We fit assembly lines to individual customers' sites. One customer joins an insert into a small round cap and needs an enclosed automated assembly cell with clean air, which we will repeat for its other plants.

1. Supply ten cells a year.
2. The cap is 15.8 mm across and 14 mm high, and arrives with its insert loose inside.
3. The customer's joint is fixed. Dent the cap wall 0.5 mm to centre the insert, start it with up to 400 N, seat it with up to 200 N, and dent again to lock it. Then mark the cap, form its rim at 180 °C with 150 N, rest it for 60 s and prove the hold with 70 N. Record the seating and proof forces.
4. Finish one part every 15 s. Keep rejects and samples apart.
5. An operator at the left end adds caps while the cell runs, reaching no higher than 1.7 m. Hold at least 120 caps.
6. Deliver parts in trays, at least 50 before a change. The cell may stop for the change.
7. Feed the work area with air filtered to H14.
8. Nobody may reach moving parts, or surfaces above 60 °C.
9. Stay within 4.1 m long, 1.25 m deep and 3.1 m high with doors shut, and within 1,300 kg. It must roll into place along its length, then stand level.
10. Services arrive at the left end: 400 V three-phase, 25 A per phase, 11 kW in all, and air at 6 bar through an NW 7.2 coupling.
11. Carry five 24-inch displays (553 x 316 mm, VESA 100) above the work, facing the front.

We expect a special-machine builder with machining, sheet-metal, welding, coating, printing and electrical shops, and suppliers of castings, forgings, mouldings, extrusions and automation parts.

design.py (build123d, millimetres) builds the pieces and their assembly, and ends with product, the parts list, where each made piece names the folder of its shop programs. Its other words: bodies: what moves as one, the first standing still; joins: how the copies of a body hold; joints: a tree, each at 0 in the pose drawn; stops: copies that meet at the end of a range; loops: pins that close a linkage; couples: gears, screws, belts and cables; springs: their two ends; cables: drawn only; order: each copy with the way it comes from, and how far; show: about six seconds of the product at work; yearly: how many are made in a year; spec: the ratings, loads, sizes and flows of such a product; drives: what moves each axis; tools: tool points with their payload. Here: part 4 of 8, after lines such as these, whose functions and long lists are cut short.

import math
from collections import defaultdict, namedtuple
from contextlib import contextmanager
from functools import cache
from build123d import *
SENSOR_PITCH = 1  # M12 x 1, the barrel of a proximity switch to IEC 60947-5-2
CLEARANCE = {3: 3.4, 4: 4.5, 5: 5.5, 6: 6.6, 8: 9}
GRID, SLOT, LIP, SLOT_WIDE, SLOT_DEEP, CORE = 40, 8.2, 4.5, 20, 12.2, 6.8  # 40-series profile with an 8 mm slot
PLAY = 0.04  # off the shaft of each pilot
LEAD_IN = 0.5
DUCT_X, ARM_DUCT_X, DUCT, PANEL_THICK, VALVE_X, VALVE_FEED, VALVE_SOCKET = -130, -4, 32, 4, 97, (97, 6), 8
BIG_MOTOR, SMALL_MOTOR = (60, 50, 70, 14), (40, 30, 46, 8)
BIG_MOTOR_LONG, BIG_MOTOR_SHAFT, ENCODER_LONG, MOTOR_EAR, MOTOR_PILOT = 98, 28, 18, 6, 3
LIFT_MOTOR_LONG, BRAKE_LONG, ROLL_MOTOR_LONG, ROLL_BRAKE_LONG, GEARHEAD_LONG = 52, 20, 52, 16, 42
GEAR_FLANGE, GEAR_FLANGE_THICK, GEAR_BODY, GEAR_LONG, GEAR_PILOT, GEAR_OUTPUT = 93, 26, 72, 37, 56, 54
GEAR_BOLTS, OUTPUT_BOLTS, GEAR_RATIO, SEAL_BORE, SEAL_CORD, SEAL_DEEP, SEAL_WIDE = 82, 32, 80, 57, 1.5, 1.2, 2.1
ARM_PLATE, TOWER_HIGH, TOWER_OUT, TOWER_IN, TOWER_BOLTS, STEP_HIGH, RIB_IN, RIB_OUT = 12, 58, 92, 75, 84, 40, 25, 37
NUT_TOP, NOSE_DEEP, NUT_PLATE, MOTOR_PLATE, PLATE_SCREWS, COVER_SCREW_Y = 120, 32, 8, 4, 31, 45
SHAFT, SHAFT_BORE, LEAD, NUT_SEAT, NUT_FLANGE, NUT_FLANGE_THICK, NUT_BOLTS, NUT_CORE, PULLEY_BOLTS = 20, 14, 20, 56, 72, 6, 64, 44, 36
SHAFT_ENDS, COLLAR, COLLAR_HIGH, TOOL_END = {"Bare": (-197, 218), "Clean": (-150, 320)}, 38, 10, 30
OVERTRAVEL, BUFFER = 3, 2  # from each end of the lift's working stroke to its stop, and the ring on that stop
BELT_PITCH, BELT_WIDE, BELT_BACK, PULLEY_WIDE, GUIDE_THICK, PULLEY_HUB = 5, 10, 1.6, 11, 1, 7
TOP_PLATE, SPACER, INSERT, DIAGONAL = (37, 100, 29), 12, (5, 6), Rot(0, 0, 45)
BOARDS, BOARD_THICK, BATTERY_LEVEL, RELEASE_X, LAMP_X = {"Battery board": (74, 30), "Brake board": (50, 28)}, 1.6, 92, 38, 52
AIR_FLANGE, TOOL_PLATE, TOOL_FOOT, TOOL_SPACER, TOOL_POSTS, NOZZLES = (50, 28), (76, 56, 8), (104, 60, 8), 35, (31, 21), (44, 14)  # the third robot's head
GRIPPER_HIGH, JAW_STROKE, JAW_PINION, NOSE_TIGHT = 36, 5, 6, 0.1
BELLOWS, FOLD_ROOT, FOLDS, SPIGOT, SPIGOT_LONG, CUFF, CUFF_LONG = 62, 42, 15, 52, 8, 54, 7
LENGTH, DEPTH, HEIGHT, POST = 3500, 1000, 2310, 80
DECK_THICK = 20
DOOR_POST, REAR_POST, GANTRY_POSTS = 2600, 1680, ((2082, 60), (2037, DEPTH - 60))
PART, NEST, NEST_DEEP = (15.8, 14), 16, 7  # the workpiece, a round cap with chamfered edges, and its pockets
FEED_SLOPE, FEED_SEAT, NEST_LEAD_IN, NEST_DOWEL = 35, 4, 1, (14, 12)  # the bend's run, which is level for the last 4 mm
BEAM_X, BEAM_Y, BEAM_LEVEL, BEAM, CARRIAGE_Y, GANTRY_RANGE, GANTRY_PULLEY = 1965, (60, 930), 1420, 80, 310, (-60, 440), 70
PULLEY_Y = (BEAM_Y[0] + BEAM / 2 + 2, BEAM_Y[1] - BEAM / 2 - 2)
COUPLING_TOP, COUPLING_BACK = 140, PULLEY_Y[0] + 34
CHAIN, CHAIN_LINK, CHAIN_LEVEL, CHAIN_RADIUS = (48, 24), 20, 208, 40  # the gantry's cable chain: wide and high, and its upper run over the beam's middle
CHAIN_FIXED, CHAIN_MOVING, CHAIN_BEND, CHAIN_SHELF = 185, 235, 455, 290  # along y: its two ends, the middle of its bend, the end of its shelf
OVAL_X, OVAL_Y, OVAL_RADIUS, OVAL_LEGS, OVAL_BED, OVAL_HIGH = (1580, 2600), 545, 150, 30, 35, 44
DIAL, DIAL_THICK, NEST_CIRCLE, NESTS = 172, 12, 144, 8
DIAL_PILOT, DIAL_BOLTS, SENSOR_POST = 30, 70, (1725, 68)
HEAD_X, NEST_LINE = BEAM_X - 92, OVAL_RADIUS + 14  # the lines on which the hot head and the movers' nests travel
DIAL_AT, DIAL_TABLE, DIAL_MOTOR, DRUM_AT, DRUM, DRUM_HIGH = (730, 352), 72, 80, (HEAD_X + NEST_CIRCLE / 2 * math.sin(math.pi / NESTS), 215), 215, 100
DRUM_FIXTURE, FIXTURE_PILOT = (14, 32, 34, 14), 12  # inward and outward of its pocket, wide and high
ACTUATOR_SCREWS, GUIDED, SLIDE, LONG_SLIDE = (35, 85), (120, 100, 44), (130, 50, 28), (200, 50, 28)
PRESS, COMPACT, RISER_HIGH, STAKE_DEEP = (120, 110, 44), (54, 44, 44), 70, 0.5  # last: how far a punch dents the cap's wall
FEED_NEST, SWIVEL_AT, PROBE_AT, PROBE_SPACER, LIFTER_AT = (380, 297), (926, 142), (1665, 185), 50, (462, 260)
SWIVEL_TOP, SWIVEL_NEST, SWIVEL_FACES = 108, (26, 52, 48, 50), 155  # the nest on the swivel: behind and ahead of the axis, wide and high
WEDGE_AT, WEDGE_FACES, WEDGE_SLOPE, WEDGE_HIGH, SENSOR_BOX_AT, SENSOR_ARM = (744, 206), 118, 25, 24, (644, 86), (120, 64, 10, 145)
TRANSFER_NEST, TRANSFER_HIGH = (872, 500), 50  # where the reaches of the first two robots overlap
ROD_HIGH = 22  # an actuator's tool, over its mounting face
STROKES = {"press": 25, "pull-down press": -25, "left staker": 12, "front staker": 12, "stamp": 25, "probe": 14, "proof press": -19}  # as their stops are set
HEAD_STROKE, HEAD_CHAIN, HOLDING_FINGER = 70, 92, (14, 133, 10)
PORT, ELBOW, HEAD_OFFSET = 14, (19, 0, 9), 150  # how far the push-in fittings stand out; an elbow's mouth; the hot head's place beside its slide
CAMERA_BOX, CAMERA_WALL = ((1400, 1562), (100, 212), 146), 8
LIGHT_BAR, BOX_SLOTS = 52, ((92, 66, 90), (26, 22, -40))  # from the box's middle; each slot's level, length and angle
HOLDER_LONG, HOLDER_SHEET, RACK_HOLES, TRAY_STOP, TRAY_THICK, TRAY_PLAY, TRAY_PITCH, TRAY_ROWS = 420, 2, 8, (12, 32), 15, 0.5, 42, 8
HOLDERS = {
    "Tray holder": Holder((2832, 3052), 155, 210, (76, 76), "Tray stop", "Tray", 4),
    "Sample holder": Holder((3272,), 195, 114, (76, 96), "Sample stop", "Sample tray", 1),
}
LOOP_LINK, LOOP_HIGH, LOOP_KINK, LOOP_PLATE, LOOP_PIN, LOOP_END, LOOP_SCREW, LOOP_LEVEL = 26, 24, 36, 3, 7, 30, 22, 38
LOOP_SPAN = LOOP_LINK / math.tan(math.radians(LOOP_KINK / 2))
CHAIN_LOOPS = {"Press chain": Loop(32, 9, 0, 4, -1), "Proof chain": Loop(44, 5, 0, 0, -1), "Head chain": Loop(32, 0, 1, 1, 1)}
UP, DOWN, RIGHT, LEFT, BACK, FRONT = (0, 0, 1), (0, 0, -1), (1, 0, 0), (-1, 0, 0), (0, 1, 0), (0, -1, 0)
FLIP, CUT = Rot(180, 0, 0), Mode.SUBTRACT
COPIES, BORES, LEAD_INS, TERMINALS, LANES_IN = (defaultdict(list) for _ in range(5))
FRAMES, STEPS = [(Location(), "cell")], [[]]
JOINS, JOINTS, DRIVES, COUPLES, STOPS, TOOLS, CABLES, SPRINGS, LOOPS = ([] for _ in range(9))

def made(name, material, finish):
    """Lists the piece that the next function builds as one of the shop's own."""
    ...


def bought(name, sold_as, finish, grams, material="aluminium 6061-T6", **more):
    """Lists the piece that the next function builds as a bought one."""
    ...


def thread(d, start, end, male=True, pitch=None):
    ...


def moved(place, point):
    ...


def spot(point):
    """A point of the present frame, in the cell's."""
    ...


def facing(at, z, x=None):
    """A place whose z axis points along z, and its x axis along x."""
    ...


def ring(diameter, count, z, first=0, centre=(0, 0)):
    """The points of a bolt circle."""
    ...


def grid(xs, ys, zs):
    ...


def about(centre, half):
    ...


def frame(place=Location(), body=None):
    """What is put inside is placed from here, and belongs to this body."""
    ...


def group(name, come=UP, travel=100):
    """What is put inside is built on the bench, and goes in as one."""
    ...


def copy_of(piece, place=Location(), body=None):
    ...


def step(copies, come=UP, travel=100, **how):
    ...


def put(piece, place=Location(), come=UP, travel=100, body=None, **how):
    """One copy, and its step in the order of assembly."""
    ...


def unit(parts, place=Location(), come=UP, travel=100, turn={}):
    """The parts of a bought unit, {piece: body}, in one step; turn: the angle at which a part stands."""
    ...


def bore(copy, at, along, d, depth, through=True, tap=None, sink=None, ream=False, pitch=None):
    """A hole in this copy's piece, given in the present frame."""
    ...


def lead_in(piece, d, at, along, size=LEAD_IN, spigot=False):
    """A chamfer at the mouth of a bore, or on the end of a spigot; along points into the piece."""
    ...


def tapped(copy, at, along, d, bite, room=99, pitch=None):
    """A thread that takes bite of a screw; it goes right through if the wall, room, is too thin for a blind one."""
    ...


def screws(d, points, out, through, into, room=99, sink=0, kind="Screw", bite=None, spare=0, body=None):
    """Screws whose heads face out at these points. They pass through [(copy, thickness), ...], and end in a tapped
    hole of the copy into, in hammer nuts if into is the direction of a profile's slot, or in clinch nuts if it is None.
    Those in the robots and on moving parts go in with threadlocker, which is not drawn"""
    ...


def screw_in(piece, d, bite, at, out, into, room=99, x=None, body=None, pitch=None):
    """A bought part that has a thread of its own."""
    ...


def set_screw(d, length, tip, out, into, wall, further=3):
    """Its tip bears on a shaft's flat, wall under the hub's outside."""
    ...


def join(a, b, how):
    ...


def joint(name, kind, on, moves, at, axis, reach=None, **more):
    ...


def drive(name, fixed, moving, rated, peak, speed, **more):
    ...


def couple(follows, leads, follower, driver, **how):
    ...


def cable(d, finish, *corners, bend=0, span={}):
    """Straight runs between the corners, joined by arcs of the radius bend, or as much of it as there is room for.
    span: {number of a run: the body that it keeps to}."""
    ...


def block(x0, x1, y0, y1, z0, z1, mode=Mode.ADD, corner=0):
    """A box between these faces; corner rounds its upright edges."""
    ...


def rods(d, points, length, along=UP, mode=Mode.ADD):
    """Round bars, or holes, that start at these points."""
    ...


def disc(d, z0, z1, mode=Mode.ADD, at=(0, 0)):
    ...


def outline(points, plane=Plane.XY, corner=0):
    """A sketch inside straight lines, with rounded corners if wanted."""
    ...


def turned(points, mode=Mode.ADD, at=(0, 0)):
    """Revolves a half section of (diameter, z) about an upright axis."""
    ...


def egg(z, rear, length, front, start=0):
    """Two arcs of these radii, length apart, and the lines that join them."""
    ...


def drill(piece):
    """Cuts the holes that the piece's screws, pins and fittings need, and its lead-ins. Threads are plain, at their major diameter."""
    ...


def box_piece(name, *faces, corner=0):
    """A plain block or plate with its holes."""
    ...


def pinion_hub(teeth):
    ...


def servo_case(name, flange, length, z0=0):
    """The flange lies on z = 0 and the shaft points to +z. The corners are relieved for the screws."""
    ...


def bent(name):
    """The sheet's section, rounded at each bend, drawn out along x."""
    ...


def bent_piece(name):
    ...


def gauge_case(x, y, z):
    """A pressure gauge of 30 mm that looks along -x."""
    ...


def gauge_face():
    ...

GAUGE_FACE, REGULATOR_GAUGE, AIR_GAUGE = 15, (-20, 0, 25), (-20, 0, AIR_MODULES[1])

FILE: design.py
@made("Sensor arm", "aluminium 6061-T6", "aluminium")
def make_sensor_arm():
    """From the back of the probe's column over the drum's rim."""
    long, wide, thick, _ = SENSOR_ARM
    with BuildPart() as part:
        extrude(outline([(-6, -10), (long - 70, -10), (long - 50, -wide / 2), (long, -wide / 2), (long, wide / 2), (long - 50, wide / 2), (long - 70, 10), (-6, 10)], corner=6), thick, UP)
        drill("Sensor arm")
    return part.part


PROBE_REACH = OVAL_Y - NEST_LINE - PROBE_AT[1] - PROBE_SPACER - ROD_HIGH


@made("Probe arm", "aluminium 6061-T6", "aluminium")
def make_probe_arm():
    """Reaches over the track; its nose feels whether a part is there and sits home."""
    with BuildPart() as part:
        extrude(outline([(-12, -21), (25, -21), (PROBE_REACH + 10, -9), (PROBE_REACH + 10, 9), (25, 21), (-12, 21)], corner=4), 12, UP)
        disc(12, 12, 22, at=(PROBE_REACH, 0))
        drill("Probe arm")
    return part.part


@made("Holding finger", "aluminium 6061-T6", "aluminium")
def make_holding_finger():
    """Hangs from the lift beam, and keeps a hot joint pressed while it cools."""
    wide, long, thick = HOLDING_FINGER
    return box_piece("Holding finger", *about(0, wide / 2), 0, long, 0, thick, corner=1)


for _at in ring(NEST_CIRCLE, NESTS, DIAL_THICK, 180 / NESTS):
    lead_in("Dial", NEST, _at, DOWN, NEST_LEAD_IN)
for _name, _at in (("Nest", (0, 0, 16)), ("Transfer nest", (0, 0, TRANSFER_HIGH)), ("Nest rail", (95, 0, 30)), ("Swivel nest", (0, 0, SWIVEL_NEST[3]))):
    lead_in(_name, NEST, _at, DOWN, NEST_LEAD_IN)
lead_in("Drum fixture", NEST, (0, 0, DRUM_FIXTURE[3]), DOWN, NEST_LEAD_IN)
lead_in("Drum fixture", FIXTURE_PILOT - PLAY, (0, 0, -4), UP, spigot=True)
for _name in ("Dial", "Drum plate"):
    lead_in(_name, DIAL_PILOT, (0, 0, 0), UP)


@made("Dial", "aluminium 6061-T6", "aluminium")
def make_dial():
    with BuildPart() as part:
        disc(DIAL, 0, DIAL_THICK)
        disc(DIAL_PILOT, 0, DIAL_THICK, CUT)
        rods(NEST, ring(NEST_CIRCLE, NESTS, DIAL_THICK - NEST_DEEP, 180 / NESTS), NEST_DEEP, mode=CUT)
        drill("Dial")
    return part.part


@made("Drum plate", "aluminium 6061-T6", "aluminium")
def make_drum_plate():
    with BuildPart() as part:
        disc(DRUM, 0, DIAL_THICK)
        disc(DIAL_PILOT, 0, DIAL_THICK, CUT)
        drill("Drum plate")
    return part.part


@made("Drum fixture", "aluminium 6061-T6", "aluminium")
def make_drum_fixture():
    """It draws the heat out of the formed part. Its spigot places the pocket on the drum's plate."""
    inward, outward, wide, high = DRUM_FIXTURE
    with BuildPart() as part:
        block(-inward, outward, -wide / 2, wide / 2, 0, high, corner=4)
        disc(FIXTURE_PILOT - PLAY, -4, 0)
        disc(NEST, high - NEST_DEEP, high, CUT)
        drill("Drum fixture")
    return part.part


def nest_block(name, high):
    with BuildPart() as part:
        block(-32, 32, -20, 20, 0, high, corner=4)
        disc(NEST, high - NEST_DEEP, high, CUT)
        drill(name)
    return part.part


@made("Nest", "aluminium 6061-T6", "aluminium")
def make_nest():
    return nest_block("Nest", 16)


@made("Transfer nest", "aluminium 6061-T6", "aluminium")
def make_transfer_nest():
    return nest_block("Transfer nest", TRANSFER_HIGH)


@made("Nest rail", "aluminium 6061-T6", "#b0b2b4 anodised aluminium")
def make_nest_rail():
    with BuildPart() as part:
        block(0, 130, -16, 16, 0, 14)
        for x in (0, 82):
            block(x, x + 26, -16, 16, 14, 30)
        disc(NEST, 30 - NEST_DEEP, 30, CUT, (95, 0))
        drill("Nest rail")
    return part.part


@made("Nest leg", "aluminium 6061-T6", "#1f1f21 anodised aluminium")
def make_nest_leg():
    with BuildPart() as part:
        with BuildSketch(Plane.XZ) as side:
            add(outline([(0, 0), (120, 0), (120, 10), (36, 10), (36, 40), (120, 40), (120, 50), (0, 50)]))
            fillet(side.vertices().filter_by(lambda v: v.X == 36), 9)
        extrude(amount=16, both=True)
        drill("Nest leg")
    return part.part


@made("Reject tray", "aluminium 6061-T6", "#e2e2e2 anodised aluminium")
def make_reject_tray():
    with BuildPart() as part:
        block(0, 98, 0, 112, 0, 30, corner=3)
        block(5, 93, 5, 107, 6, 30, CUT, 9)
        drill("Reject tray")
    return part.part


@made("Swivel base", "aluminium 6061-T6", "#1f1f21 anodised aluminium")
def make_swivel_base():
    return box_piece("Swivel base", -46, 46, -48, 48, 0, 20, corner=3)


DRUM_TOP = DRUM_HIGH + DIAL_THICK + DRUM_FIXTURE[3]
SENSOR_LEVEL = DRUM_TOP + 4


@made("Sensor post", "aluminium 6061-T6", "aluminium")
def make_sensor_post():
    return box_piece("Sensor post", -16, 16, -16, 16, 0, SENSOR_LEVEL + 12)


@made("Box face", "aluminium 6061-T6", "#1f1f21 anodised aluminium")
def make_box_face():
    """Two bar lights are set for height in its upright slots; the slanted ones take them for a low angle."""
    long = CAMERA_BOX[0][1] - CAMERA_BOX[0][0]
    with BuildPart() as part:
        block(0, long, 0, CAMERA_BOX[2], 0, 4)
        with BuildSketch():
            for level, length, angle in BOX_SLOTS:
                with Locations(*grid(about(long / 2, LIGHT_BAR), level, 0)):
                    SlotCenterToCenter(length, CLEARANCE[5], rotation=angle)
        extrude(amount=4, mode=CUT)
        drill("Box face")
    return part.part


@bought("Light bar", "LED bar light, 24 V 3 W, with two M5 threads in each end", "aluminium", 90)
def make_light_bar():
    return box_piece("Light bar", -7, 7, *about(0, (CAMERA_BOX[1][1] - CAMERA_BOX[1][0]) / 2 - 4), -34, 34)


@made("Box side", "aluminium 6061-T6", "#1f1f21 anodised aluminium")
def make_box_side():
    return box_piece("Box side", 0, CAMERA_BOX[1][1] - CAMERA_BOX[1][0] - 8, 0, CAMERA_BOX[2], 0, CAMERA_WALL + 4)


@made("Box window", "acrylic", "clear")
def make_box_window():
    return box_piece("Box window", 0, CAMERA_BOX[0][1] - CAMERA_BOX[0][0], 0, CAMERA_BOX[1][1] - CAMERA_BOX[1][0], 0, 4)


def holder(name):
    """A channel whose sides are pierced, so that the clean air passes over the tray."""
    h = HOLDERS[name]
    with BuildPart() as part:
        bent(name)
        fillet(part.edges().filter_by(Axis.Y).filter_by(lambda e: e.center().Z > min(h.sides) - 1), 10)
        pitch = HOLDER_LONG / (RACK_HOLES + 0.5)
        for y, high in zip((0, h.wide), h.sides):
            rods(30, grid([pitch * (k + 0.75) for k in range(RACK_HOLES)], y - 4, high - 24), 8, BACK, CUT)
        drill(name)
    return part.part


def tray_stop(h):
    return box_piece(h.stop, *about(0, h.wide / 2 - 2 * HOLDER_SHEET - TRAY_PLAY), *about(0, TRAY_STOP[0] / 2), 0, TRAY_STOP[1])


def tray_pockets(h):
    places = lambda count: [TRAY_PITCH * (k - (count - 1) / 2) for k in range(count)]
    return grid(places(h.columns), places(TRAY_ROWS), TRAY_THICK)


def tray(h):
    """It lies between two stops, has a pocket for each part, and is lifted out by its finger slots."""
    half = HOLDER_LONG / 2 - TRAY_STOP[0] - TRAY_PLAY
    with BuildPart() as part:
        block(*about(0, h.wide / 2 - 2 * HOLDER_SHEET - TRAY_PLAY), -half, half, 0, TRAY_THICK, corner=6)
        rods(NEST + 1, tray_pockets(h), NEST_DEEP, DOWN, CUT)
        with BuildSketch(), Locations(*grid(0, about(0, half - 20), 0)):
            SlotOverall(60, 20)
        extrude(amount=TRAY_THICK, mode=CUT)
        drill(h.tray)
    return part.part


for _holder in HOLDERS.values():
    for _at in tray_pockets(_holder):
        lead_in(_holder.tray, NEST + 1, _at, DOWN, NEST_LEAD_IN)


@made("Tray holder", "stainless steel 304", "stainless steel")
def make_tray_holder():
    return holder("Tray holder")


@made("Sample holder", "stainless steel 304", "stainless steel")
def make_sample_holder():
    return holder("Sample holder")


@made("Tray stop", "aluminium 6061-T6", "#a6a6a6 anodised aluminium")
def make_tray_stop():
    return tray_stop(HOLDERS["Tray holder"])


@made("Sample stop", "aluminium 6061-T6", "#a6a6a6 anodised aluminium")
def make_sample_stop():
    return tray_stop(HOLDERS["Sample holder"])


@made("Tray", "acetal (POM)", "#8d8e90 plastic")
def make_tray():
    return tray(HOLDERS["Tray holder"])


@made("Sample tray", "acetal (POM)", "#8d8e90 plastic")
def make_sample_tray():
    return tray(HOLDERS["Sample holder"])


# ---------------------------------------------------------------- air actuators: z = 0 is the mounting face, and they extend along +x
GUIDED_CYLINDER = "guided air cylinder, 25 mm bore, with adjustable stops, dampers, pilot-operated check valves and two position switches"
PRESS_CYLINDER = GUIDED_CYLINDER.replace("25 mm", "32 mm")
STAKER = "compact air cylinder, 25 mm bore, with a non-rotating 12 mm rod, a stroke-setting nut on an 8 mm tail rod and two position switches"
MINI_SLIDE = "air slide with a 16 mm cylinder, adjustable stops, dampers, flow controls with pilot-operated check valves and two position switches"
HEAD_SLIDE = "air slide with a 20 mm cylinder and 80 mm of stroke, adjustable stops, dampers, two position switches and a spring-applied rod lock of 200 N that its own air releases"
SWIVEL = "rotary air cylinder with a flange table, 180 degrees, 25 mm bore"


@bought("Guided cylinder", GUIDED_CYLINDER, "#bfc0c2 anodised aluminium", 1150)
def make_guided_cylinder():
    long, wide, thick = GUIDED
    with BuildPart() as part:
        block(0, long, -wide / 2, wide / 2, 0, thick)
        for y in (-36, -24, -12, 12, 24, 36):
            block(0, long, y - 2.5, y + 2.5, thick - 4, thick, CUT)
        rods(16.05, grid(0, (-35, 35), thick / 2), long, RIGHT, CUT)
        rods(10.05, [(20, 0, thick / 2)], long, RIGHT, CUT)
        drill("Guided cylinder")
    return part.part


def yoke(name, size):
    long, wide, thick = size
    with BuildPart() as part:
        block(long, long + 12, 1 - wide / 2, wide / 2 - 1, 2, thick - 2)
        rods(16, grid(2, about(0, wide / 2 - 15), thick / 2), long, RIGHT)
        rods(10, [(22, 0, thick / 2)], long - 20, RIGHT)
        drill(name)
    return part.part


@bought("Cylinder yoke", GUIDED_CYLINDER, "steel", 650, "steel C45")
def make_cylinder_yoke():
    return yoke("Cylinder yoke", GUIDED)


@bought("Press cylinder", PRESS_CYLINDER, "#c6c6c9 anodised aluminium", 1650)
def make_press_cylinder():
    """A plain case, with the switches' grooves in its sides and plugs in its top."""
    long, wide, thick = PRESS
    with BuildPart() as part:
        block(-8, long, -wide / 2, wide / 2, 0, thick)
        fillet(part.edges().filter_by(Axis.X), 4)
        for y in about(0, wide / 2):
            block(-8, long, *about(y, 4), 32, 37, CUT)
        rods(16.05, grid(0, about(0, wide / 2 - 15), thick / 2), long, RIGHT, CUT)
        rods(10.05, [(20, 0, thick / 2)], long, RIGHT, CUT)
        rods(20, grid(-8, (*about(0, wide / 2 - 15), 0), thick / 2), 4, LEFT)
        drill("Press cylinder")
    return part.part


@bought("Press yoke", PRESS_CYLINDER, "steel", 760, "steel C45")
def make_press_yoke():
    return yoke("Press yoke", PRESS)


@bought("Staking cylinder", STAKER, "#2c2d30 anodised aluminium", 230)
def make_staking_cylinder():
    long, wide, thick = COMPACT
    with BuildPart() as part:
        block(0, long, -wide / 2, wide / 2, 0, thick)
        chamfer(part.edges().filter_by(Axis.X), 4)
        for y in about(0, wide / 2):
            block(0, long, *about(y, 4), *about(thick / 2, 2.5), CUT)
        rods(8.05, [(0, 0, thick / 2)], long, RIGHT, CUT)
        rods(12.05, [(20, 0, thick / 2)], long, RIGHT, CUT)
        drill("Staking cylinder")
    return part.part


@bought("Staking rod", STAKER, "stainless steel", 120, "stainless steel 303")
def make_staking_rod():
    """The nut on its tail meets the case at the set depth of the dent."""
    long, _, thick = COMPACT
    nut = (-STROKES["left staker"], 0, thick / 2)
    with BuildPart() as part:
        rods(12, [(21, 0, thick / 2)], long - 9, RIGHT)
        rods(8, [nut], 40, RIGHT)
        rods(34, [nut], 12, LEFT)
        rods(14, [nut], 18, LEFT)
        drill("Staking rod")
    return part.part


def slide_body(name, size):
    long, wide, thick = size
    with BuildPart() as part:
        block(0, long, -wide / 2, wide / 2, 0, thick)
        extrude(outline([(-7, thick), (7, thick), (10, thick + 5), (-10, thick + 5)], Plane.YZ), long, RIGHT)
        rods(8.05, [(15, 12, thick / 2)], long, RIGHT, CUT)
        rods(11, grid(0, (-12, 12), thick / 2), PORT, LEFT)
        rods(6, grid([long * k / 5 for k in range(1, 5)], (-wide / 2 - 1, wide / 2 - 3), thick / 2), 4, BACK, CUT)
        drill(name)
    return part.part


def slide_table(name, size):
    long, wide, thick = size
    with BuildPart() as part:
        block(4, long + 12, -wide / 2, wide / 2, thick + 0.1, thick + 13)
        extrude(outline([(-7.1, thick), (7.1, thick), (10.2, thick + 5.1), (-10.2, thick + 5.1)], Plane.YZ), long, RIGHT, mode=CUT)
        block(long, long + 12, -wide / 2, wide / 2, 3, thick + 1)
        rods(8, [(18, 12, thick / 2)], long - 16, RIGHT)
        rods(6, grid([long * k / 5 for k in range(1, 5)], (-17, 17), thick + 10), 3, mode=CUT)
        drill(name)
    return part.part


@bought("Air slide", MINI_SLIDE, "#c3c9d0 anodised aluminium", 480)
def make_air_slide():
    return slide_body("Air slide", SLIDE)


@bought("Slide table", MINI_SLIDE, "#d9dde2 anodised aluminium", 260)
def make_slide_table():
    return slide_table("Slide table", SLIDE)


@bought("Head slide", HEAD_SLIDE, "#c3c9d0 anodised aluminium", 760)
def make_head_slide():
    long, wide, thick = LONG_SLIDE
    with BuildPart() as part:
        add(slide_body("Head slide", LONG_SLIDE))
        rods(thick - 4, [(long - 18, wide / 2, thick / 2)], 20, BACK)  # the rod lock's spring and piston
    return part.part


@bought("Head table", HEAD_SLIDE, "#d9dde2 anodised aluminium", 380)
def make_head_table():
    return slide_table("Head table", LONG_SLIDE)


@bought("Swivel unit", SWIVEL, "#b4b6b9 anodised aluminium", 1500)
def make_swivel_unit():
    with BuildPart() as part:
        block(-44, 44, -34, 34, 0, 70, corner=8)
        for x in (-16, 16):
            block(*about(x, 2.5), -34, -30, 0, 70, CUT)
        disc(30.05, 30, 70, CUT)
        rods(20, grid(-44, (-15, 15), 50), 14, LEFT)
        rods(8, grid(-44, (-15, 15), 50), 26, LEFT)
        rods(11, grid((-30, 0), 34, 35), PORT, BACK)
        drill("Swivel unit")
    return part.part


@bought("Swivel table", SWIVEL, "steel", 450, "steel C45")
def make_swivel_table():
    with BuildPart() as part:
        turned([(0, 30.1), (30, 30.1), (30, 70.2), (72, 70.2), (72, 88), (0, 88)])
        drill("Swivel table")
    return part.part


REGULATOR = "precision air regulator G1/8 with gauge and reverse flow"


@bought("Regulator", REGULATOR, "#e3e4e6 plastic", 170, "PA6-GF30")
def make_regulator():
    with BuildPart() as part:
        block(-20, 20, -32, 32, 0, 5, corner=3)
        block(-20, 20, -19, 19, 5, 48, corner=4)
        rods(11, grid(20, (-8, 8), 27), PORT, RIGHT)
        gauge_case(*REGULATOR_GAUGE)
        drill("Regulator")
    return part.part


@bought("Regulator knob", REGULATOR, "#3a9be0 plastic", 15, "acetal (POM)")
def make_regulator_knob():
    with BuildPart() as part:
        turned([(0, 48), (22, 48), (22, 52), (28, 52), (27, 80), (24, 83), (0, 83)])
    return part.part


@bought("Regulator gauge", REGULATOR, "white plastic", 2, "PC")
def make_regulator_gauge():
    return gauge_face()


PRESSURE_SWITCHES = "three pressure switches with displays on one manifold, with brass M4 inserts and a port for the regulator on top, 24 V 2 W"


@bought("Sensor display", PRESSURE_SWITCHES, "black plastic", 3, "PC")
def make_sensor_display():
    return box_piece("Sensor display", -13, 13, -19.5, -16, 0, 14)


@bought("Vision sensor", "vision sensor with lens and light, 24 V 4 W", "#a9aaac anodised aluminium", 240)
def make_vision_sensor():
    with BuildPart() as part:
        block(-20, 20, -32, 32, 0, 5, corner=3)
        block(-20, 28, -19, 19, 5, 48, corner=4)
        rods(30, [(28, 0, 27)], 10, RIGHT)
        rods(10, grid(-10, 19, (22, 39)), PORT, BACK)
        for side in (-1, 1):
            rods(9, grid(18, 19 * side, (16, 38)), 2, (0, side, 0))
        drill("Vision sensor")
    return part.part


@bought("Sensor box", "passive sensor box with four M8 sockets", "#c9ced6 plastic", 70, "PA6-GF30")
def make_sensor_box():
    with BuildPart() as part:
        block(-14, 14, -32, 32, 0, 5, corner=5)
        block(-14, 14, -19, 19, 5, 14, corner=3)
        rods(10, grid((-7, 7), (-10, 10), 14), 10)
        drill("Sensor box")
    return part.part


@bought("Tube clip", "screw-on cable tie mount", "black plastic", 3, "PA6")
def make_tube_clip():
    """The tie draws the tubes against its end."""
    with BuildPart() as part:
        block(-7, 22, -5, 5, 0, 5, corner=2)
        block(16, 22, -8, 8, 0, 10, corner=2)
        drill("Tube clip")
    return part.part


@bought("Sensor stack", PRESSURE_SWITCHES, "#dcdad6 plastic", 380, "PA6-GF30")
def make_sensor_stack():
    with BuildPart() as part:
        block(-20, 20, -32, 32, 0, 5, corner=3)
        block(-18, 18, -19, 19, 5, 78)
        block(-32, 32, -19, 19, 70, 78, corner=3)
        for z in (10, 31, 52):
            block(-13, 13, -19, -16, z, z + 14, CUT)
        drill("Sensor stack")
    return part.part


LASER = "laser distance sensor, 24 V 2 W"


@bought("Laser window", LASER, "#8c1f35 plastic", 2, "acrylic")
def make_laser_window():
    return box_piece("Laser window", -8, 8, -20, -18, -9, 9)


@bought("Laser sensor", LASER, "#231f21 paint", 220, "zinc")
def make_laser_sensor():
    """The lens on its end looks level at the middle of a part under the raised hot head."""
    with BuildPart() as part:
        block(-12, 12, -32, 32, 0, 5, corner=3)
        block(-34, 34, -18, 18, 0, 46, corner=5)
        rods(16, [(34, 0, 14)], 4, RIGHT)
        drill("Laser sensor")
    return part.part


@bought("Proximity switch", "optical proximity switch M12 x 1 with background suppression, 200 mm range, 24 V", "nickel", 30, "brass C360", threads=[thread(12, (0, 0, 0), (0, 0, -30), pitch=SENSOR_PITCH)])
def make_proximity_switch():
    """It sees whether the drum's nearest nest holds a part."""
    with BuildPart() as part:
        turned([(0, -30), (12, -30), (12, 0), (18, 0), (18, 4), (12, 4), (12, 22), (0, 22)])
    return part.part


@bought("Camera", "vision camera with lens and ring light, 24 V 8 W", "dark grey paint", 420)
def make_camera():
    with BuildPart() as part:
        block(-22, 22, -22, 22, 0, 55, corner=3)
        turned([(0, 55), (34, 55), (34, 100), (84, 100), (84, 120), (50, 120), (40, 104), (0, 104)])
        drill("Camera")
    return part.part


HEAT_CONTROL = "heater control unit, 230 V 300 W, with display"


@bought("Heater control", HEAT_CONTROL, "white plastic", 1100, "ABS V0")
def make_heater_control():
    with BuildPart() as part:
        block(0, 3, -16, 16, -110, 110)
        block(3, 103, -18, 100, -85, 85, corner=4)
        block(30, 85, -18, -16, -5, 50, CUT)
        rods(12, grid(18, -18, (-10, 25)), 5, FRONT)
        drill("Heater control")
    return part.part


@bought("Heater display", HEAT_CONTROL, "#2c323d plastic", 30, "PC")
def make_heater_display():
    return box_piece("Heater display", 30, 85, -19, -16, -5, 50)


# ---------------------------------------------------------------- upright cable chains: they run along +y and bend toward +z
def knuckle(wide, y, outer, free=True):
    """The side plates round one pin: the outer pair has the holes, the inner pair the pins."""
    x0, x1 = (wide / 2 - LOOP_PLATE, wide / 2) if outer else (wide / 2 - 2 * LOOP_PLATE, wide / 2 - LOOP_PLATE - 0.2)
    neck = y + (LOOP_LINK / 2 + 0.5) * (1 if outer else -1)
    for side in (-1, 1):
        rods(LOOP_HIGH - 1, [(side * x0, y, 0)], x1 - x0, (side, 0, 0))
        block(*sorted((side * x0, side * x1)), *sorted((y, neck)), *about(0, LOOP_HIGH / 2))
        if free:
            rods(LOOP_PIN + 0.2 * outer, [(side * x0, y, 0)], wide / 2 - x0, (side, 0, 0), CUT if outer else Mode.ADD)


@cache
def loop_link(wide, free):
    """From its pin on y = 0 to the next. Links that move as one are drawn in one, without play on their pins."""
    with BuildPart(mode=Mode.PRIVATE) as part:
        block(*about(0, wide / 2), *about(LOOP_LINK / 2, 0.5), *about(0, LOOP_HIGH / 2))
        block(*about(0, wide / 2 - 2 * LOOP_PLATE - 0.2), *about(LOOP_LINK / 2, 5), *about(0, LOOP_HIGH / 2))
        block(*about(0, wide / 2 - 2 * LOOP_PLATE), 0, LOOP_LINK, *about(0, LOOP_HIGH / 2 - 3), CUT)
        knuckle(wide, 0, True, free)
        knuckle(wide, LOOP_LINK, False)
    return part.part


def loop_end(wide, moving, free, foot=-1):
    """An end bracket, with an ear on each side of the chain."""
    far = 1 if moving else -1
    span = sorted((far * (LOOP_LINK / 2 - 0.5), far * LOOP_END))
    with BuildPart(mode=Mode.PRIVATE) as part:
        block(*about(0, wide / 2), *span, *about(0, LOOP_HIGH / 2))
        block(*about(0, wide / 2 + 10), *about(far * LOOP_SCREW, 7), *about(foot * (LOOP_HIGH / 2 - 2), 2), corner=3)
        block(*about(0, wide / 2 - 2 * LOOP_PLATE), *span, *about(0, LOOP_HIGH / 2 - 4), CUT)
        knuckle(wide, 0, moving, free)
    return part.part


def loop_sections(chain):
    """The places of the links that stand, of those in each half of the bend, and of those that travel; and of the moving end."""
    c, place, places = CHAIN_LOOPS[chain], Location(), []
    first = c.standing + c.swinging
    for kink in [0] * first + [LOOP_KINK] * 5 + [0] * c.moving:
        places.append(place * Rot(kink, 0, 0))
        place = places[-1] * Pos(0, LOOP_LINK, 0)
    cuts = (0, c.standing, first + 2, first + 4, -1)
    return [places[a:b] for a, b in zip(cuts, cuts[1:])], places[-1]


LOOP_PARTS = ("run", "rise", "fall", "end")
for _chain, _loop in CHAIN_LOOPS.items():
    for _part, _links in zip(LOOP_PARTS, loop_sections(_chain)[0]):
        bought(f"{_chain} {_part}", f"cable chain {LOOP_HIGH} x {_loop.wide}, {sum(_loop[1:4]) + 4} links of {LOOP_LINK}, with end brackets", "black plastic", 8 * len(_links) + 10 * (_part in ("run", "end")), "PA6-GF30")


def loop_part(chain, which):
    c, (sections, end) = CHAIN_LOOPS[chain], loop_sections(chain)
    links = [place * loop_link(c.wide, k == 0 and which != "run") for k, place in enumerate(sections[LOOP_PARTS.index(which)])]
    if which == "run":
        links.append(loop_end(c.wide, False, True))
    if which == "end":
        links.append(end * loop_end(c.wide, True, not c.moving, c.foot))
    with BuildPart() as part:
        for link in links:
            add(link)
        drill(f"{chain} {which}")
    return part.part


def make_press_chain_run():
    return loop_part("Press chain", "run")


def make_press_chain_rise():
    return loop_part("Press chain", "rise")


def make_press_chain_fall():
    return loop_part("Press chain", "fall")


def make_press_chain_end():
    return loop_part("Press chain", "end")


def make_proof_chain_run():
    return loop_part("Proof chain", "run")


def make_proof_chain_rise():
    return loop_part("Proof chain", "rise")


def make_proof_chain_fall():
    return loop_part("Proof chain", "fall")


def make_proof_chain_end():
    return loop_part("Proof chain", "end")


def make_head_chain_run():
    return loop_part("Head chain", "run")


def make_head_chain_rise():
    return loop_part("Head chain", "rise")


def make_head_chain_fall():
    return loop_part("Head chain", "fall")


def make_head_chain_end():
    return loop_part("Head chain", "end")


# ---------------------------------------------------------------- rotary tables
TABLE = "hollow rotary table with a 9:1 gearbox and an air swivel"
TABLE_MOTOR = "AC servo motor 400 W, 200 V, 60 mm flange, with a 5:1 planetary gearhead and multi-turn absolute encoder"
DRUM_MOTOR = "direct-drive torque motor table, 215 mm, 230 V 300 W, 20 N m, with absolute encoder"
TABLE_WHEEL, TABLE_MOTOR_TOP = 142, -DECK_THICK - 150


@bought("Rotary table", TABLE, "#8e9092 paint", 3600)
def make_rotary_table():
    """Its neck for the motor and its air swivel reach down through the deck."""
    with BuildPart() as part:
        block(-DIAL_MOTOR - 48, 72, -64, 64, 0, 10, corner=8)
        block(-DIAL_MOTOR - 30, 0, -32, 32, 10, 34, corner=6)
        turned([(0, 0), (152, 0), (152, 34), (120, 38), (120, DIAL_TABLE - 16), (0, DIAL_TABLE - 16)])
        disc(66, TABLE_MOTOR_TOP + 12, 0, at=(-DIAL_MOTOR, 0))
        block(*about(-DIAL_MOTOR, 32), -32, 32, TABLE_MOTOR_TOP, TABLE_MOTOR_TOP + 12, corner=5)
        disc(30, -400, 0)
        disc(100.1, 14, DIAL_TABLE, CUT)
        disc(TABLE_WHEEL + 1, 14, 30, CUT)
        turned([(0, TABLE_MOTOR_TOP), (BIG_MOTOR[1], TABLE_MOTOR_TOP), (BIG_MOTOR[1], -20), (17.1, -20), (17.1, 30), (0, 30)], CUT, (-DIAL_MOTOR, 0))
        drill("Rotary table")
    return part.part


def dial_spigot(level):
    """The top of a table's half section: the pilot for the dial, round a 20 mm bore."""
    pilot = DIAL_PILOT - PLAY
    return [(pilot, level), (pilot, level + 6 - LEAD_IN), (pilot - 2 * LEAD_IN, level + 6), (20, level + 6)]


@bought("Table output", TABLE, "steel", 1500, "steel C45")
def make_table_output():
    with BuildPart() as part:
        turned([(20, 14.1), (TABLE_WHEEL, 14.1), (TABLE_WHEEL, 29.9), (100, 29.9), (100, DIAL_TABLE), *dial_spigot(DIAL_TABLE)])
        drill("Table output")
    return part.part


@bought("Table pinion", TABLE, "steel", 350, "steel C45")
def make_table_pinion():
    """With the hub for the motor's shaft."""
    low = TABLE_MOTOR_TOP
    with BuildPart() as part:
        turned([(0, 29.9), (17, 29.9), (17, low + 40), (40, low + 40), (40, low + 6), (BIG_MOTOR[3], low + 6), (BIG_MOTOR[3], low + BIG_MOTOR_SHAFT + 1), (0, low + BIG_MOTOR_SHAFT + 1)])
        drill("Table pinion")
    return part.part


@bought("Table motor", TABLE_MOTOR, "black paint", 2600)
def make_table_motor():
    with BuildPart() as part:
        servo_case("Table motor", BIG_MOTOR, 350)
        for z in (-110, -252):  # the flanges between its stages
            block(-33, 33, -33, 33, z - 4, z + 4, corner=5)
            rods(13, ring(BIG_MOTOR[2], 4, z - 4, 45), 8, mode=CUT)
        block(30, 44, -10, 10, -240, -210)
        disc(BIG_MOTOR[3] + 0.1, -60, 3, CUT)
    return part.part


@bought("Table motor shaft", TABLE_MOTOR, "steel", 105, "steel C45")
def make_table_motor_shaft():
    with BuildPart() as part:
        disc(BIG_MOTOR[3], -59.9, BIG_MOTOR_SHAFT)
        block(-10, 1 - BIG_MOTOR[3] / 2, -10, 10, 8, BIG_MOTOR_SHAFT, CUT)
    return part.part


@bought("Drum housing", DRUM_MOTOR, "#c4c4c4 anodised aluminium", 6500)
def make_drum_housing():
    with BuildPart() as part:
        disc(DRUM, 0, DRUM_HIGH - 4)
        disc(150.1, 16, DRUM_HIGH, CUT)
        rods(6, ring(DRUM + 2, 10, 0), DRUM_HIGH, mode=CUT)
        drill("Drum housing")
    return part.part


@bought("Drum rotor", DRUM_MOTOR, "steel", 3500, "steel C45")
def make_drum_rotor():
    with BuildPart() as part:
        turned([(20, 16.1), (150, 16.1), (150, DRUM_HIGH), *dial_spigot(DRUM_HIGH)])
        drill("Drum rotor")
    return part.part


# ---------------------------------------------------------------- oval track
OVAL_LONG = OVAL_X[1] - OVAL_X[0]
TRANSPORT = "oval linear motor track, 48 V, with guide rail, position feedback and roller-guided movers"


def oval(radius, z0, z1, mode=Mode.ADD):
    extrude(egg(z0, radius, OVAL_LONG, radius), z1 - z0, UP, mode=mode)


@made("Track bed", "aluminium 6061-T6", "#ececee anodised aluminium")
def make_track_bed():
    with BuildPart() as part:
        oval(OVAL_RADIUS + 28, 0, OVAL_BED)
        oval(OVAL_RADIUS - 70, 0, OVAL_BED, CUT)
        drill("Track bed")
    return part.part


@made("Track leg", "aluminium 6061-T6", "aluminium")
def make_track_leg():
    with BuildPart() as part:
        turned([(CLEARANCE[8], 0), (49, 0), (50, 0.5), (50, OVAL_LEGS - 0.5), (49, OVAL_LEGS), (CLEARANCE[8], OVAL_LEGS)])
    return part.part


@made("Track lid", "aluminium 5052-H32", "#e6e7ea anodised aluminium")
def make_track_lid():
    with BuildPart() as part:
        oval(OVAL_RADIUS - 22, 0, 3)
        drill("Track lid")
    return part.part


@bought("Track motor", TRANSPORT, "#303134 paint", 24000)
def make_track_motor():
    """Modules of 255 mm on the straights, and a rail all round."""
    with BuildPart() as part:
        oval(OVAL_RADIUS - 8, 0, OVAL_HIGH)
        oval(OVAL_RADIUS, 14, 30)
        oval(OVAL_RADIUS - 60, 0, OVAL_HIGH, CUT)
        for k in range(5):
            block(*about(k * OVAL_LONG / 4, 0.5), -200, 200, OVAL_HIGH - 2, OVAL_HIGH, CUT)
        drill("Track motor")
    return part.part


@bought("Mover", TRANSPORT, "#b7b9bb anodised aluminium", 600)
def make_mover():
    """A cheek with the magnets, two pairs of rollers that grip the rail, whose edge lies on y = 0, and the table for the nest."""
    with BuildPart() as part:
        extrude(outline([(-20, 2), (20, 2), (32, 20), (32, OVAL_HIGH - 6), (-32, OVAL_HIGH - 6), (-32, 20)], Plane.XZ.offset(-12)), 12, BACK)
        block(-32, 32, -7, 34, OVAL_HIGH - 11, OVAL_HIGH + 2, corner=4)
        block(-12, 12, 0.1, 12, 4, OVAL_HIGH - 11)
        for z0, z1 in ((6, 13.9), (30.1, OVAL_HIGH - 11)):
            rods(22, grid((-22, 22), 4, z0), z1 - z0)
        rods(7.8, grid((-22, 22), 4, 3), 30)
        block(-14, 14, 24, 31, 8, 26, corner=3)
        rods(8, grid((-22, 22), 24, 26), 3, BACK)
        for side in (-1, 1):
            rods(8, [(32 * side, 18, OVAL_HIGH - 5)], 5, (side, 0, 0))
        drill("Mover")
    return part.part


# ---------------------------------------------------------------- gantry: y runs along the beam, x = 0 and z = 0 are its middle
BELT_AXIS = "toothed-belt linear actuator, 80 mm, 500 mm of stroke, with ball rail, end buffers and coupling housing"
BELT_MOTOR = "AC servo motor 400 W, 200 V, with its drive, multi-turn absolute encoder and a 5:1 planetary gearbox"


@bought("Gantry beam", BELT_AXIS, "#e1e2e5 anodised aluminium", 7500)
def make_gantry_beam():
    half, pulley = BEAM / 2, GANTRY_PULLEY / 2
    with BuildPart() as part:
        block(-half, half, *BEAM_Y, -half, half)
        block(-32, 32, *about(PULLEY_Y[0], 34), half, COUPLING_TOP, corner=4)
        for z in (-26, 26):  # the carriage's ways
            block(-half, 5 - half, PULLEY_Y[0] + 50, PULLEY_Y[1] - 20, z - 3, z + 3, CUT)
        for y in (PULLEY_Y[0] + 44, PULLEY_Y[1] - 14):
            block(-half, half, y - 0.5, y + 0.5, half - 2, half, CUT)
        with BuildSketch(Plane.XY.offset(-12)):
            with Locations((0, sum(PULLEY_Y) / 2)):
                SlotCenterToCenter(PULLEY_Y[1] - PULLEY_Y[0], GANTRY_PULLEY + 5, rotation=90)
        extrude(amount=24, mode=CUT)
        block(-half, -pulley, PULLEY_Y[0] + 50, PULLEY_Y[1] - 20, -12, 12, CUT)
        rods(20.05, grid(0, PULLEY_Y, -30), 60, mode=CUT)
        disc(BIG_MOTOR[1], half, COUPLING_TOP, CUT, (0, PULLEY_Y[0]))
        disc(20.05, 0, half, CUT, (0, PULLEY_Y[0]))
        drill("Gantry beam")
    return part.part


def axis_pulley(top):
    with BuildPart() as part:
        turned([(0, -29.9), (20, -29.9), (20, -11.9), (GANTRY_PULLEY, -11.9), (GANTRY_PULLEY, 11.9), (20, 11.9), (20, top), (0, top)])
    return part.part

@bought("Drive pulley", BELT_AXIS, "steel", 420, "steel C45")
def make_drive_pulley():
    """With the hub for the gearbox's shaft."""
    with BuildPart() as part:
        add(axis_pulley(90))
        turned([(0, 80), (40, 80), (40, COUPLING_TOP - 8), (BIG_MOTOR[3], COUPLING_TOP - 8), (BIG_MOTOR[3], COUPLING_TOP - BIG_MOTOR_SHAFT - 1), (0, COUPLING_TOP - BIG_MOTOR_SHAFT - 1)])
        drill("Drive pulley")
    return part.part


@bought("Idler pulley", BELT_AXIS, "steel", 300, "steel C45")
def make_idler_pulley():
    return axis_pulley(29.9)


@bought("Gantry belt", BELT_AXIS, "black rubber", 130, "TPU")
def make_gantry_belt():
    with BuildPart() as part:
        with BuildSketch(Plane.XY.offset(-11)):
            with Locations((0, sum(PULLEY_Y) / 2)):
                SlotCenterToCenter(PULLEY_Y[1] - PULLEY_Y[0], GANTRY_PULLEY + 4, rotation=90)
                SlotCenterToCenter(PULLEY_Y[1] - PULLEY_Y[0], GANTRY_PULLEY + 0.02, rotation=90, mode=CUT)
        extrude(amount=22)
    return part.part


@bought("Carriage", BELT_AXIS, "#c9ccd0 anodised aluminium", 900)
def make_carriage():
    half = BEAM / 2
    with BuildPart() as part:
        block(-half - 18, -half - 0.5, -70, 70, -38, 38)
        for z in (-26, 26):
            block(-half - 1, 4.9 - half, -70, 70, z - 2.95, z + 2.95)
        block(-half - 1, -GANTRY_PULLEY / 2 - 2.02, -30, 30, -10, 10)  # its belt clamp
        drill("Carriage")
    return part.part


@bought("Belt end cap", BELT_AXIS, "#4d9fdb plastic", 10, "PA6")
def make_belt_end_cap():
    with BuildPart() as part:
        with BuildSketch(Plane.YZ.offset(-BEAM / 2)):
            SlotOverall(58, 26)
        extrude(amount=-3)
    return part.part


@bought("Gantry gearbox", BELT_MOTOR, "aluminium", 1100)
def make_gantry_gearbox():
    with BuildPart() as part:
        servo_case("Gantry gearbox", BIG_MOTOR, 12)
        turned([(0, -12), (56, -12), (56, -50), (60, -50), (60, -78), (0, -78)])
        block(-33, 33, -33, 33, -104, -78, corner=5)
        rods(13, ring(BIG_MOTOR[2] + 2, 4, -104, 45), 104 - MOTOR_EAR, mode=CUT)
        disc(BIG_MOTOR[3] + 0.1, -60, 3, CUT)
    return part.part


@bought("Gantry motor", BELT_MOTOR, "#2d2d2f paint", 2400)
def make_gantry_motor():
    with BuildPart() as part:
        block(-33, 33, -33, 33, -300, -104, corner=5)
        block(-75, 33, -45, 33, -285, -180, corner=6)  # its drive
        block(-42, -33, -14, 14, -180, -115)
        disc(50, -320, -300)
        rods(13, ring(BIG_MOTOR[2] + 2, 4, -320, 45), 216, mode=CUT)
        rods(12, grid((-62, -44), -45, (-205, -235, -265)), 20, FRONT)
    return part.part


@bought("Gearbox shaft", BELT_MOTOR, "steel", 105, "steel C45")
def make_gearbox_shaft():
    return make_table_motor_shaft()


def gantry_bracket(name, post):
    return box_piece(name, 0, post[0] - GRID / 2 - BEAM_X - BEAM / 2, -16, 76, -66, 66)


@made("Front beam bracket", "aluminium 6061-T6", "aluminium")
def make_front_beam_bracket():
    return gantry_bracket("Front beam bracket", GANTRY_POSTS[0])


@made("Rear beam bracket", "aluminium 6061-T6", "aluminium")
def make_rear_beam_bracket():
    return gantry_bracket("Rear beam bracket", GANTRY_POSTS[1])


@made("Carriage plate", "aluminium 6061-T6", "aluminium")
def make_carriage_plate():
    """Its ear carries the head's chain."""
    with BuildPart() as part:
        extrude(outline([(-55, -70), (55, -70), (55, 60), (HEAD_CHAIN + 30, 78), (HEAD_CHAIN + 30, 102), (55, 102), (40, 125), (-55, 125)], corner=9), 12, UP)
        drill("Carriage plate")
    return part.part


@made("Head driver", "aluminium 6061-T6", "aluminium")
def make_head_driver():
    """Lies on the head's table, and takes the moving end of its chain along."""
    with BuildPart() as part:
        block(-25, HEAD_CHAIN + 28, -10, 10, 0, 10)
        block(HEAD_CHAIN - 28, HEAD_CHAIN + 28, -10, 10, 10, LOOP_SPAN - LONG_SLIDE[2] - 13)
        drill("Head driver")
    return part.part


@made("Head plate", "aluminium 6061-T6", "aluminium")
def make_head_plate():
    return box_piece("Head plate", -22, 22, -HEAD_OFFSET - 35, 25, 0, 10, corner=4)


HOT_HEAD = "heated vacuum pick-up head, 230 V 150 W, with ejector, thermocouple, thermostat and thermal fuse"
HEAD_HOUSING, HEAD_FACE, HEAD_TIP, HEATER, HEATER_LONG = 62, 112, 122, 36, 22  # from the head plate


@bought("Head housing", HOT_HEAD, "#8b8d90 anodised aluminium", 480)
def make_head_housing():
    """The cold end, with the ejector and the terminals."""
    return box_piece("Head housing", -32, 32, -36, 36, 0, HEAD_HOUSING, corner=3)


@bought("Head insulator", HOT_HEAD, "#b88d3a plastic", 340, "PEEK")
def make_head_insulator():
    """28 mm of it lie between heater and housing, and pass about 4 W."""
    with BuildPart() as part:
        block(-36, 36, -40, 40, HEAD_HOUSING, HEAD_FACE, corner=3)
        disc(HEATER, HEAD_FACE - HEATER_LONG, HEAD_FACE, CUT)
    return part.part


@bought("Hot head", HOT_HEAD, "nickel", 190, "copper")
def make_hot_head():
    """The heated block; its own tip lies on the part, and holds it by vacuum."""
    with BuildPart() as part:
        disc(HEATER, HEAD_FACE - HEATER_LONG, HEAD_FACE)
        disc(NEST - 2, HEAD_FACE, HEAD_TIP)
        disc(3, HEAD_FACE, HEAD_TIP, CUT)
    return part.part


@made("Chain shelf", "aluminium 5052-H32", "aluminium")
def make_chain_shelf():
    return bent_piece("Chain shelf")


@made("Chain driver", "aluminium 5052-H32", "aluminium")
def make_chain_driver():
    return bent_piece("Chain driver")


GANTRY_CHAIN = "cable chain 24 x 48, bend radius 40, 620 long, with end brackets"
CHAIN_STANDS = CHAIN_BEND + GANTRY_RANGE[0] - CHAIN_FIXED - CHAIN_LINK // 2  # so much of the upper run never bends
CHAIN_BENT = 6  # links in the bend


def chain_links(name, long):
    """An end bracket, and straight links from y = 0 on."""
    (wide, high), seams = CHAIN, range(CHAIN_LINK, long, CHAIN_LINK)
    with BuildPart() as part:
        block(*about(0, wide / 2), 0, long, 0, high)
        block(*about(0, wide / 2 - 5), 0, long, 4, high - 4, CUT)
        for y in seams:
            block(*about(0, wide / 2 - 5), *about(y, 4), 0, high, CUT)
            for x in about(0, wide / 2):
                block(*about(x, 1.5), *about(y, 1), 0, high, CUT)
        rods(7, grid((-wide / 2 - 1, wide / 2 - 1), tuple(range(CHAIN_LINK // 2, long, CHAIN_LINK)), high / 2), 2, RIGHT, CUT)
        block(*about(0, wide / 2), -CHAIN_LINK, 0, 0, 4)
        drill(name)
    return part.part


@bought("Chain run", GANTRY_CHAIN + ": its standing end", "black plastic", 150, "PA6-GF30")
def make_chain_run():
    return chain_links("Chain run", CHAIN_STANDS)


@bought("Chain end", GANTRY_CHAIN + ": its moving end, lower run and bend", "black plastic", 200, "PA6-GF30")
def make_chain_end():
    (wide, high), long, turn = CHAIN, CHAIN_BEND - CHAIN_MOVING, 180 / CHAIN_BENT
    with BuildPart() as link:
        with BuildSketch(Plane.XZ), Locations((0, -CHAIN_RADIUS)):
            Rectangle(wide, high)
            Rectangle(wide - 10, high - 8, mode=CUT)
        revolve(axis=Axis.X, revolution_arc=turn)
        block(*about(0, wide / 2 - 5), 0, 8, *about(-CHAIN_RADIUS, high), CUT)
        for x in about(0, wide / 2):
            block(*about(x, 1.5), 0, 2, *about(-CHAIN_RADIUS, high), CUT)
            rods(7, [moved(Rot(turn / 2, 0, 0), (x - 1, 0, -CHAIN_RADIUS))], 2, RIGHT, CUT)
    run = chain_links("Chain end", long)
    with BuildPart() as part:
        add(run)
        for k in range(CHAIN_BENT):
            add(Pos(0, long, high / 2 + CHAIN_RADIUS) * Rot(turn * k, 0, 0) * link.part)
    return part.part


LIFT_BEAM_X, LIFT_BEAM_LEVEL = 1962, 1225


@made("Lift beam", "aluminium 5052-H32", "#b7b8b8 anodised aluminium")
def make_lift_beam():
    return box_piece("Lift beam", GRID + 2, DEPTH - GRID - 2, 0, 95, 0, 6)


@made("Slide spacer", "aluminium 6061-T6", "aluminium")
def make_slide_spacer():
    return box_piece("Slide spacer", -40, 170, -16, 16, 0, GANTRY_POSTS[0][0] - GANTRY_POSTS[1][0] + 8)


@made("Slide shim", "aluminium 6061-T6", "aluminium")
def make_slide_shim():
    return box_piece("Slide shim", -40, 170, -16, 16, 0, 8)


# ================================================================ robots: how they go together
def board_on(piece, plate, at, out, along, parts_inward):
    """A board on two spacers, which are screwed into a plate."""
    with frame(facing(at, out, along)):
        posts = grid(about(0, BOARDS[piece][0] / 2 - 4), 0, 0)
        spacers = [screw_in("Board spacer", 3, PANEL_THICK, p, UP, plate, PANEL_THICK) for p in posts]
        board = put(piece, Pos(0, 0, SPACER + BOARD_THICK) * FLIP if parts_inward else Pos(0, 0, SPACER), travel=20)
        for (x, y, _), spacer in zip(posts, spacers):
            screws(3, [(x, y, SPACER + BOARD_THICK)], UP, [(board, BOARD_THICK)], spacer, bite=5, kind="Button screw")


def conduit_fitting(name, at, into, room):
    """Screwed into a face that looks up; its sleeve turns with the conduit."""
    tapped(into, at, DOWN, 25, 8, room)
    unit({"Conduit fitting": None, "Conduit sleeve": name}, Pos(*at), travel=11)
    joint(name, "hinge", into.body, name, Vector(at) + Vector(0, 0, 5), UP)


def strain_wave(name, seat, driven, angle):
    """Reducer and motor on the two faces of the plate seat. z = 0 is the reducer's face, and its output points to +z."""
    link, rotor_body = FRAMES[-1][1], f"{name} rotor"
    put("Gear seal", Pos(0, 0, -SEAL_DEEP / 2), travel=10)
    housing, cup, wave = unit({"Circular spline": link, "Flexspline": driven, "Wave generator": rotor_body}, travel=20, turn={"Flexspline": angle})
    screws(5, ring(GEAR_BOLTS, 6, GEAR_FLANGE_THICK), UP, [(housing, GEAR_FLANGE_THICK)], seat, ARM_PLATE)
    put("Motor seal", Pos(0, 0, SEAL_DEEP / 2 - ARM_PLATE), DOWN, 60)
    stator, rotor, _ = unit({"Joint stator": link, "Joint rotor": rotor_body, "Joint encoder": link}, Pos(0, 0, -ARM_PLATE), DOWN, 60)
    screws(5, ring(BIG_MOTOR[2], 4, -ARM_PLATE - MOTOR_EAR, 45), DOWN, [(stator, MOTOR_EAR)], seat, ARM_PLATE, bite=10)
    screws(4, [(0, 0, BIG_MOTOR_SHAFT - ARM_PLATE + 3)], UP, [(wave, 3)], rotor, body=rotor_body)
    with frame(Rot(0, 0, angle), driven):
        join(put("Gear cap", Pos(0, 0, GEAR_LONG), travel=10), cup, "press")
    couple(rotor_body, name, wave, cup, ratio=-GEAR_RATIO, unit=True)
    drive(name, stator, rotor, rated=44, peak=96, speed=375)  # the reducer's ratings; the motor gives 1.27 x 80 x 0.7
    return cup


def belt_motor(parts, pinion, teeth, name, link, seat, level):
    """A motor on its slotted plate, shaft down, with its pinion."""
    with group(name, travel=120):
        plate = put("Motor plate", Pos(0, 0, seat))
        top = seat + MOTOR_PLATE
        raised = {"Roll encoder": ROLL_BRAKE_LONG} if "Roll brake" in parts else {}
        case, rotor, *_ = step([copy_of(piece, Pos(0, 0, top + raised.get(piece, 0)) * FLIP, body) for piece, body in parts.items()], travel=40)
        screws(4, ring(SMALL_MOTOR[2], 2, top + MOTOR_EAR, 45), UP, [(case, MOTOR_EAR)], plate, MOTOR_PLATE)
        with frame(Pos(0, 0, level), name):
            wheel = put(pinion, come=DOWN, travel=30)
            bore(wheel, (0, 0, PULLEY_WIDE), DOWN, SMALL_MOTOR[3], PULLEY_WIDE + PULLEY_HUB, ream=True)
            for out, tip in ((RIGHT, SMALL_MOTOR[3] / 2 - 0.5), (BACK, SMALL_MOTOR[3] / 2 - 0.01)):  # one on the flat, one at right angles to it
                set_screw(3, 3, Vector(out) * tip + Vector(0, 0, -PULLEY_HUB / 2), out, wheel, pinion_hub(teeth) / 2 - tip)
    screws(4, grid((-11, 11), about(0, PLATE_SCREWS), top), UP, [(None, MOTOR_PLATE)], link)
    return case, rotor, wheel


def nut_drive(nut, pulley, teeth, belt_piece, link_body):
    """Pulley and belt between two guides, on the nut's face at z = 0."""
    first = put("Belt guide", travel=20)
    wheel = put(pulley, Pos(0, 0, GUIDE_THICK), travel=20)
    loop = put(belt_piece, Pos(0, 0, GUIDE_THICK + (PULLEY_WIDE - BELT_WIDE) / 2) * Rot(0, 0, 180), travel=60, body=link_body)
    second = put("Belt guide", Pos(0, 0, GUIDE_THICK + PULLEY_WIDE), travel=20)
    screws(3, ring(PULLEY_BOLTS, 4, PULLEY_WIDE + 2 * GUIDE_THICK, 45), UP, [(second, GUIDE_THICK), (wheel, PULLEY_WIDE), (first, GUIDE_THICK)], nut, kind="Button screw")
    return wheel, loop


def stop_collar(shaft_copy, place):
    """z = 0 of the place is the shaft's last point in the working stroke; buffer and collar lie beyond the overtravel."""
    with frame(place * Pos(0, 0, OVERTRAVEL)):
        buffer = put("Stop buffer", travel=120)
        collar = put("Stop collar", Pos(0, 0, BUFFER), travel=120)
        screws(4, [(14, 5, BUFFER + COLLAR_HIGH / 2)], BACK, [(collar, 5.75)], collar, 12, bite=6.5)
    join(buffer, collar, "glue")
    join(collar, shaft_copy, "clamp")
    return buffer


def bellows_on(piece, place, length, shaft_copy, link_body):
    """One cuff is clamped on the spigot that ends at the place, the other on a holder that rides on the shaft."""
    with frame(place):
        band = put("Bellows clamp", travel=length + 50, body=link_body)
        boot = put(piece, travel=length + 50, body=link_body)
        join(band, boot, "clamp")
        put("Bellows clamp", Pos(0, 0, length + SPIGOT_LONG), travel=50)
        with group(f"bellows holder {len(COPIES['Bellows holder']) + 1}", travel=50), frame(Pos(0, 0, length)):
            holder, bearing = put("Bellows holder"), put("Bellows bearing", come=DOWN, travel=10)
        join(bearing, holder, "press")
        join(bearing, shaft_copy, "press")
        SPRINGS.append({"copy": boot.name, "from": [link_body, spot((0, 0, 0))], "to": [shaft_copy.body, spot((0, 0, length))]})


def gripper(name, on, carrier, room=99):
    """z = 0 is the face that carries it, and the fingers point to +z."""
    case = copy_of("Gripper")
    jaws = [copy_of("Gripper jaw", Rot(0, 0, 180 * k), f"{name} jaw {k + 1}") for k in (0, 1)]
    pinion = copy_of("Jaw pinion", body=f"{name} jaw pinion")
    step([case, *jaws, pinion], travel=20)
    screws(4, ring(48, 2, 5, 45), UP, [(case, 5)], on, room)
    for k, slider in enumerate(jaws):
        with frame(Rot(0, 0, 180 * k), slider.body):
            finger = put("Finger", Pos(12, 0, GRIPPER_HIGH + 6) * FLIP, travel=10)
            screws(4, [(23, 0, GRIPPER_HIGH + 12)], UP, [(finger, 6)], slider, bite=6)
            joint(slider.body, "slide", carrier, slider.body, (20, 0, GRIPPER_HIGH - 5), LEFT, (0, JAW_STROKE))
    drive(jaws[0].body, case, jaws[0], rated=60, peak=60, speed=50)
    joint(pinion.body, "hinge", carrier, pinion.body, (0, 0, GRIPPER_HIGH - 12), UP)
    couple(pinion.body, jaws[0].body, pinion, jaws[0], ratio=360 / math.pi / JAW_PINION, unit=True)
    couple(jaws[1].body, pinion.body, jaws[1], pinion, ratio=math.pi * JAW_PINION / 360, unit=True)


def elbow(at, out, toward, into):
    """A flow control in a port. Gives the place of its mouth, and the way that this points."""
    screw_in("Flow control", 5, 4, at, out, into, x=toward, body=into.body)
    return moved(facing(at, out, toward), ELBOW), Vector(toward).normalized()


def unloading_head(name, adapter, carrier):
    """Air flange, plate and gripper, and round the fingers a foot whose nozzles blow part and pocket clean."""
    under = AIR_FLANGE[1] + TOOL_PLATE[2]
    level = under + TOOL_SPACER
    flange, plate = put("Air flange", travel=10), put("Tool plate", Pos(0, 0, AIR_FLANGE[1]), travel=10)
    screws(4, ring(46, 2, under, 135), UP, [(plate, TOOL_PLATE[2]), (flange, AIR_FLANGE[1])], adapter, sink=4.5)
    bore(plate, (0, 0, under), DOWN, SHAFT_BORE, TOOL_PLATE[2])
    with frame(Pos(0, 0, under)):
        gripper(name, plate, carrier, TOOL_PLATE[2])
    for d, colour, x, y in ((3, BLUE, 0, -2), (3, BLUE, 0, 2), (2.5, BLACK, 3, 0)):
        cable(d, colour, (x, y, AIR_FLANGE[1]), (x, y, under))
    posts = grid(about(0, TOOL_POSTS[0]), about(0, TOOL_POSTS[1]), under)
    spacers = [screw_in("Tool spacer", 4, 6, point, UP, plate, TOOL_PLATE[2]) for point in posts]
    with group(name + " foot", travel=40):
        foot = put("Tool foot", Pos(0, 0, level))
        for point in grid(about(0, NOZZLES[0]), about(0, NOZZLES[1]), level):
            screw_in("Blow nozzle", 5, 23, point, DOWN, foot, TOOL_FOOT[2])
    for (x, y, _), spacer in zip(posts, spacers):
        screws(4, [(x, y, level + TOOL_FOOT[2])], UP, [(foot, TOOL_FOOT[2])], spacer)
    for i, k, _ in grid((-1, 1), (-1, 1), 0):
        mouth, _ = elbow((11 * i, AIR_FLANGE[0] / 2 * k, 12), (0, k, 0), (i, 0, 0), flange)
        x, y = NOZZLES[0] * i, NOZZLES[1] * k
        cable(4, NAVY, mouth, (x + 14 * i, mouth.Y, mouth.Z), (x, y, level - PORT - 12), (x, y, level - PORT))
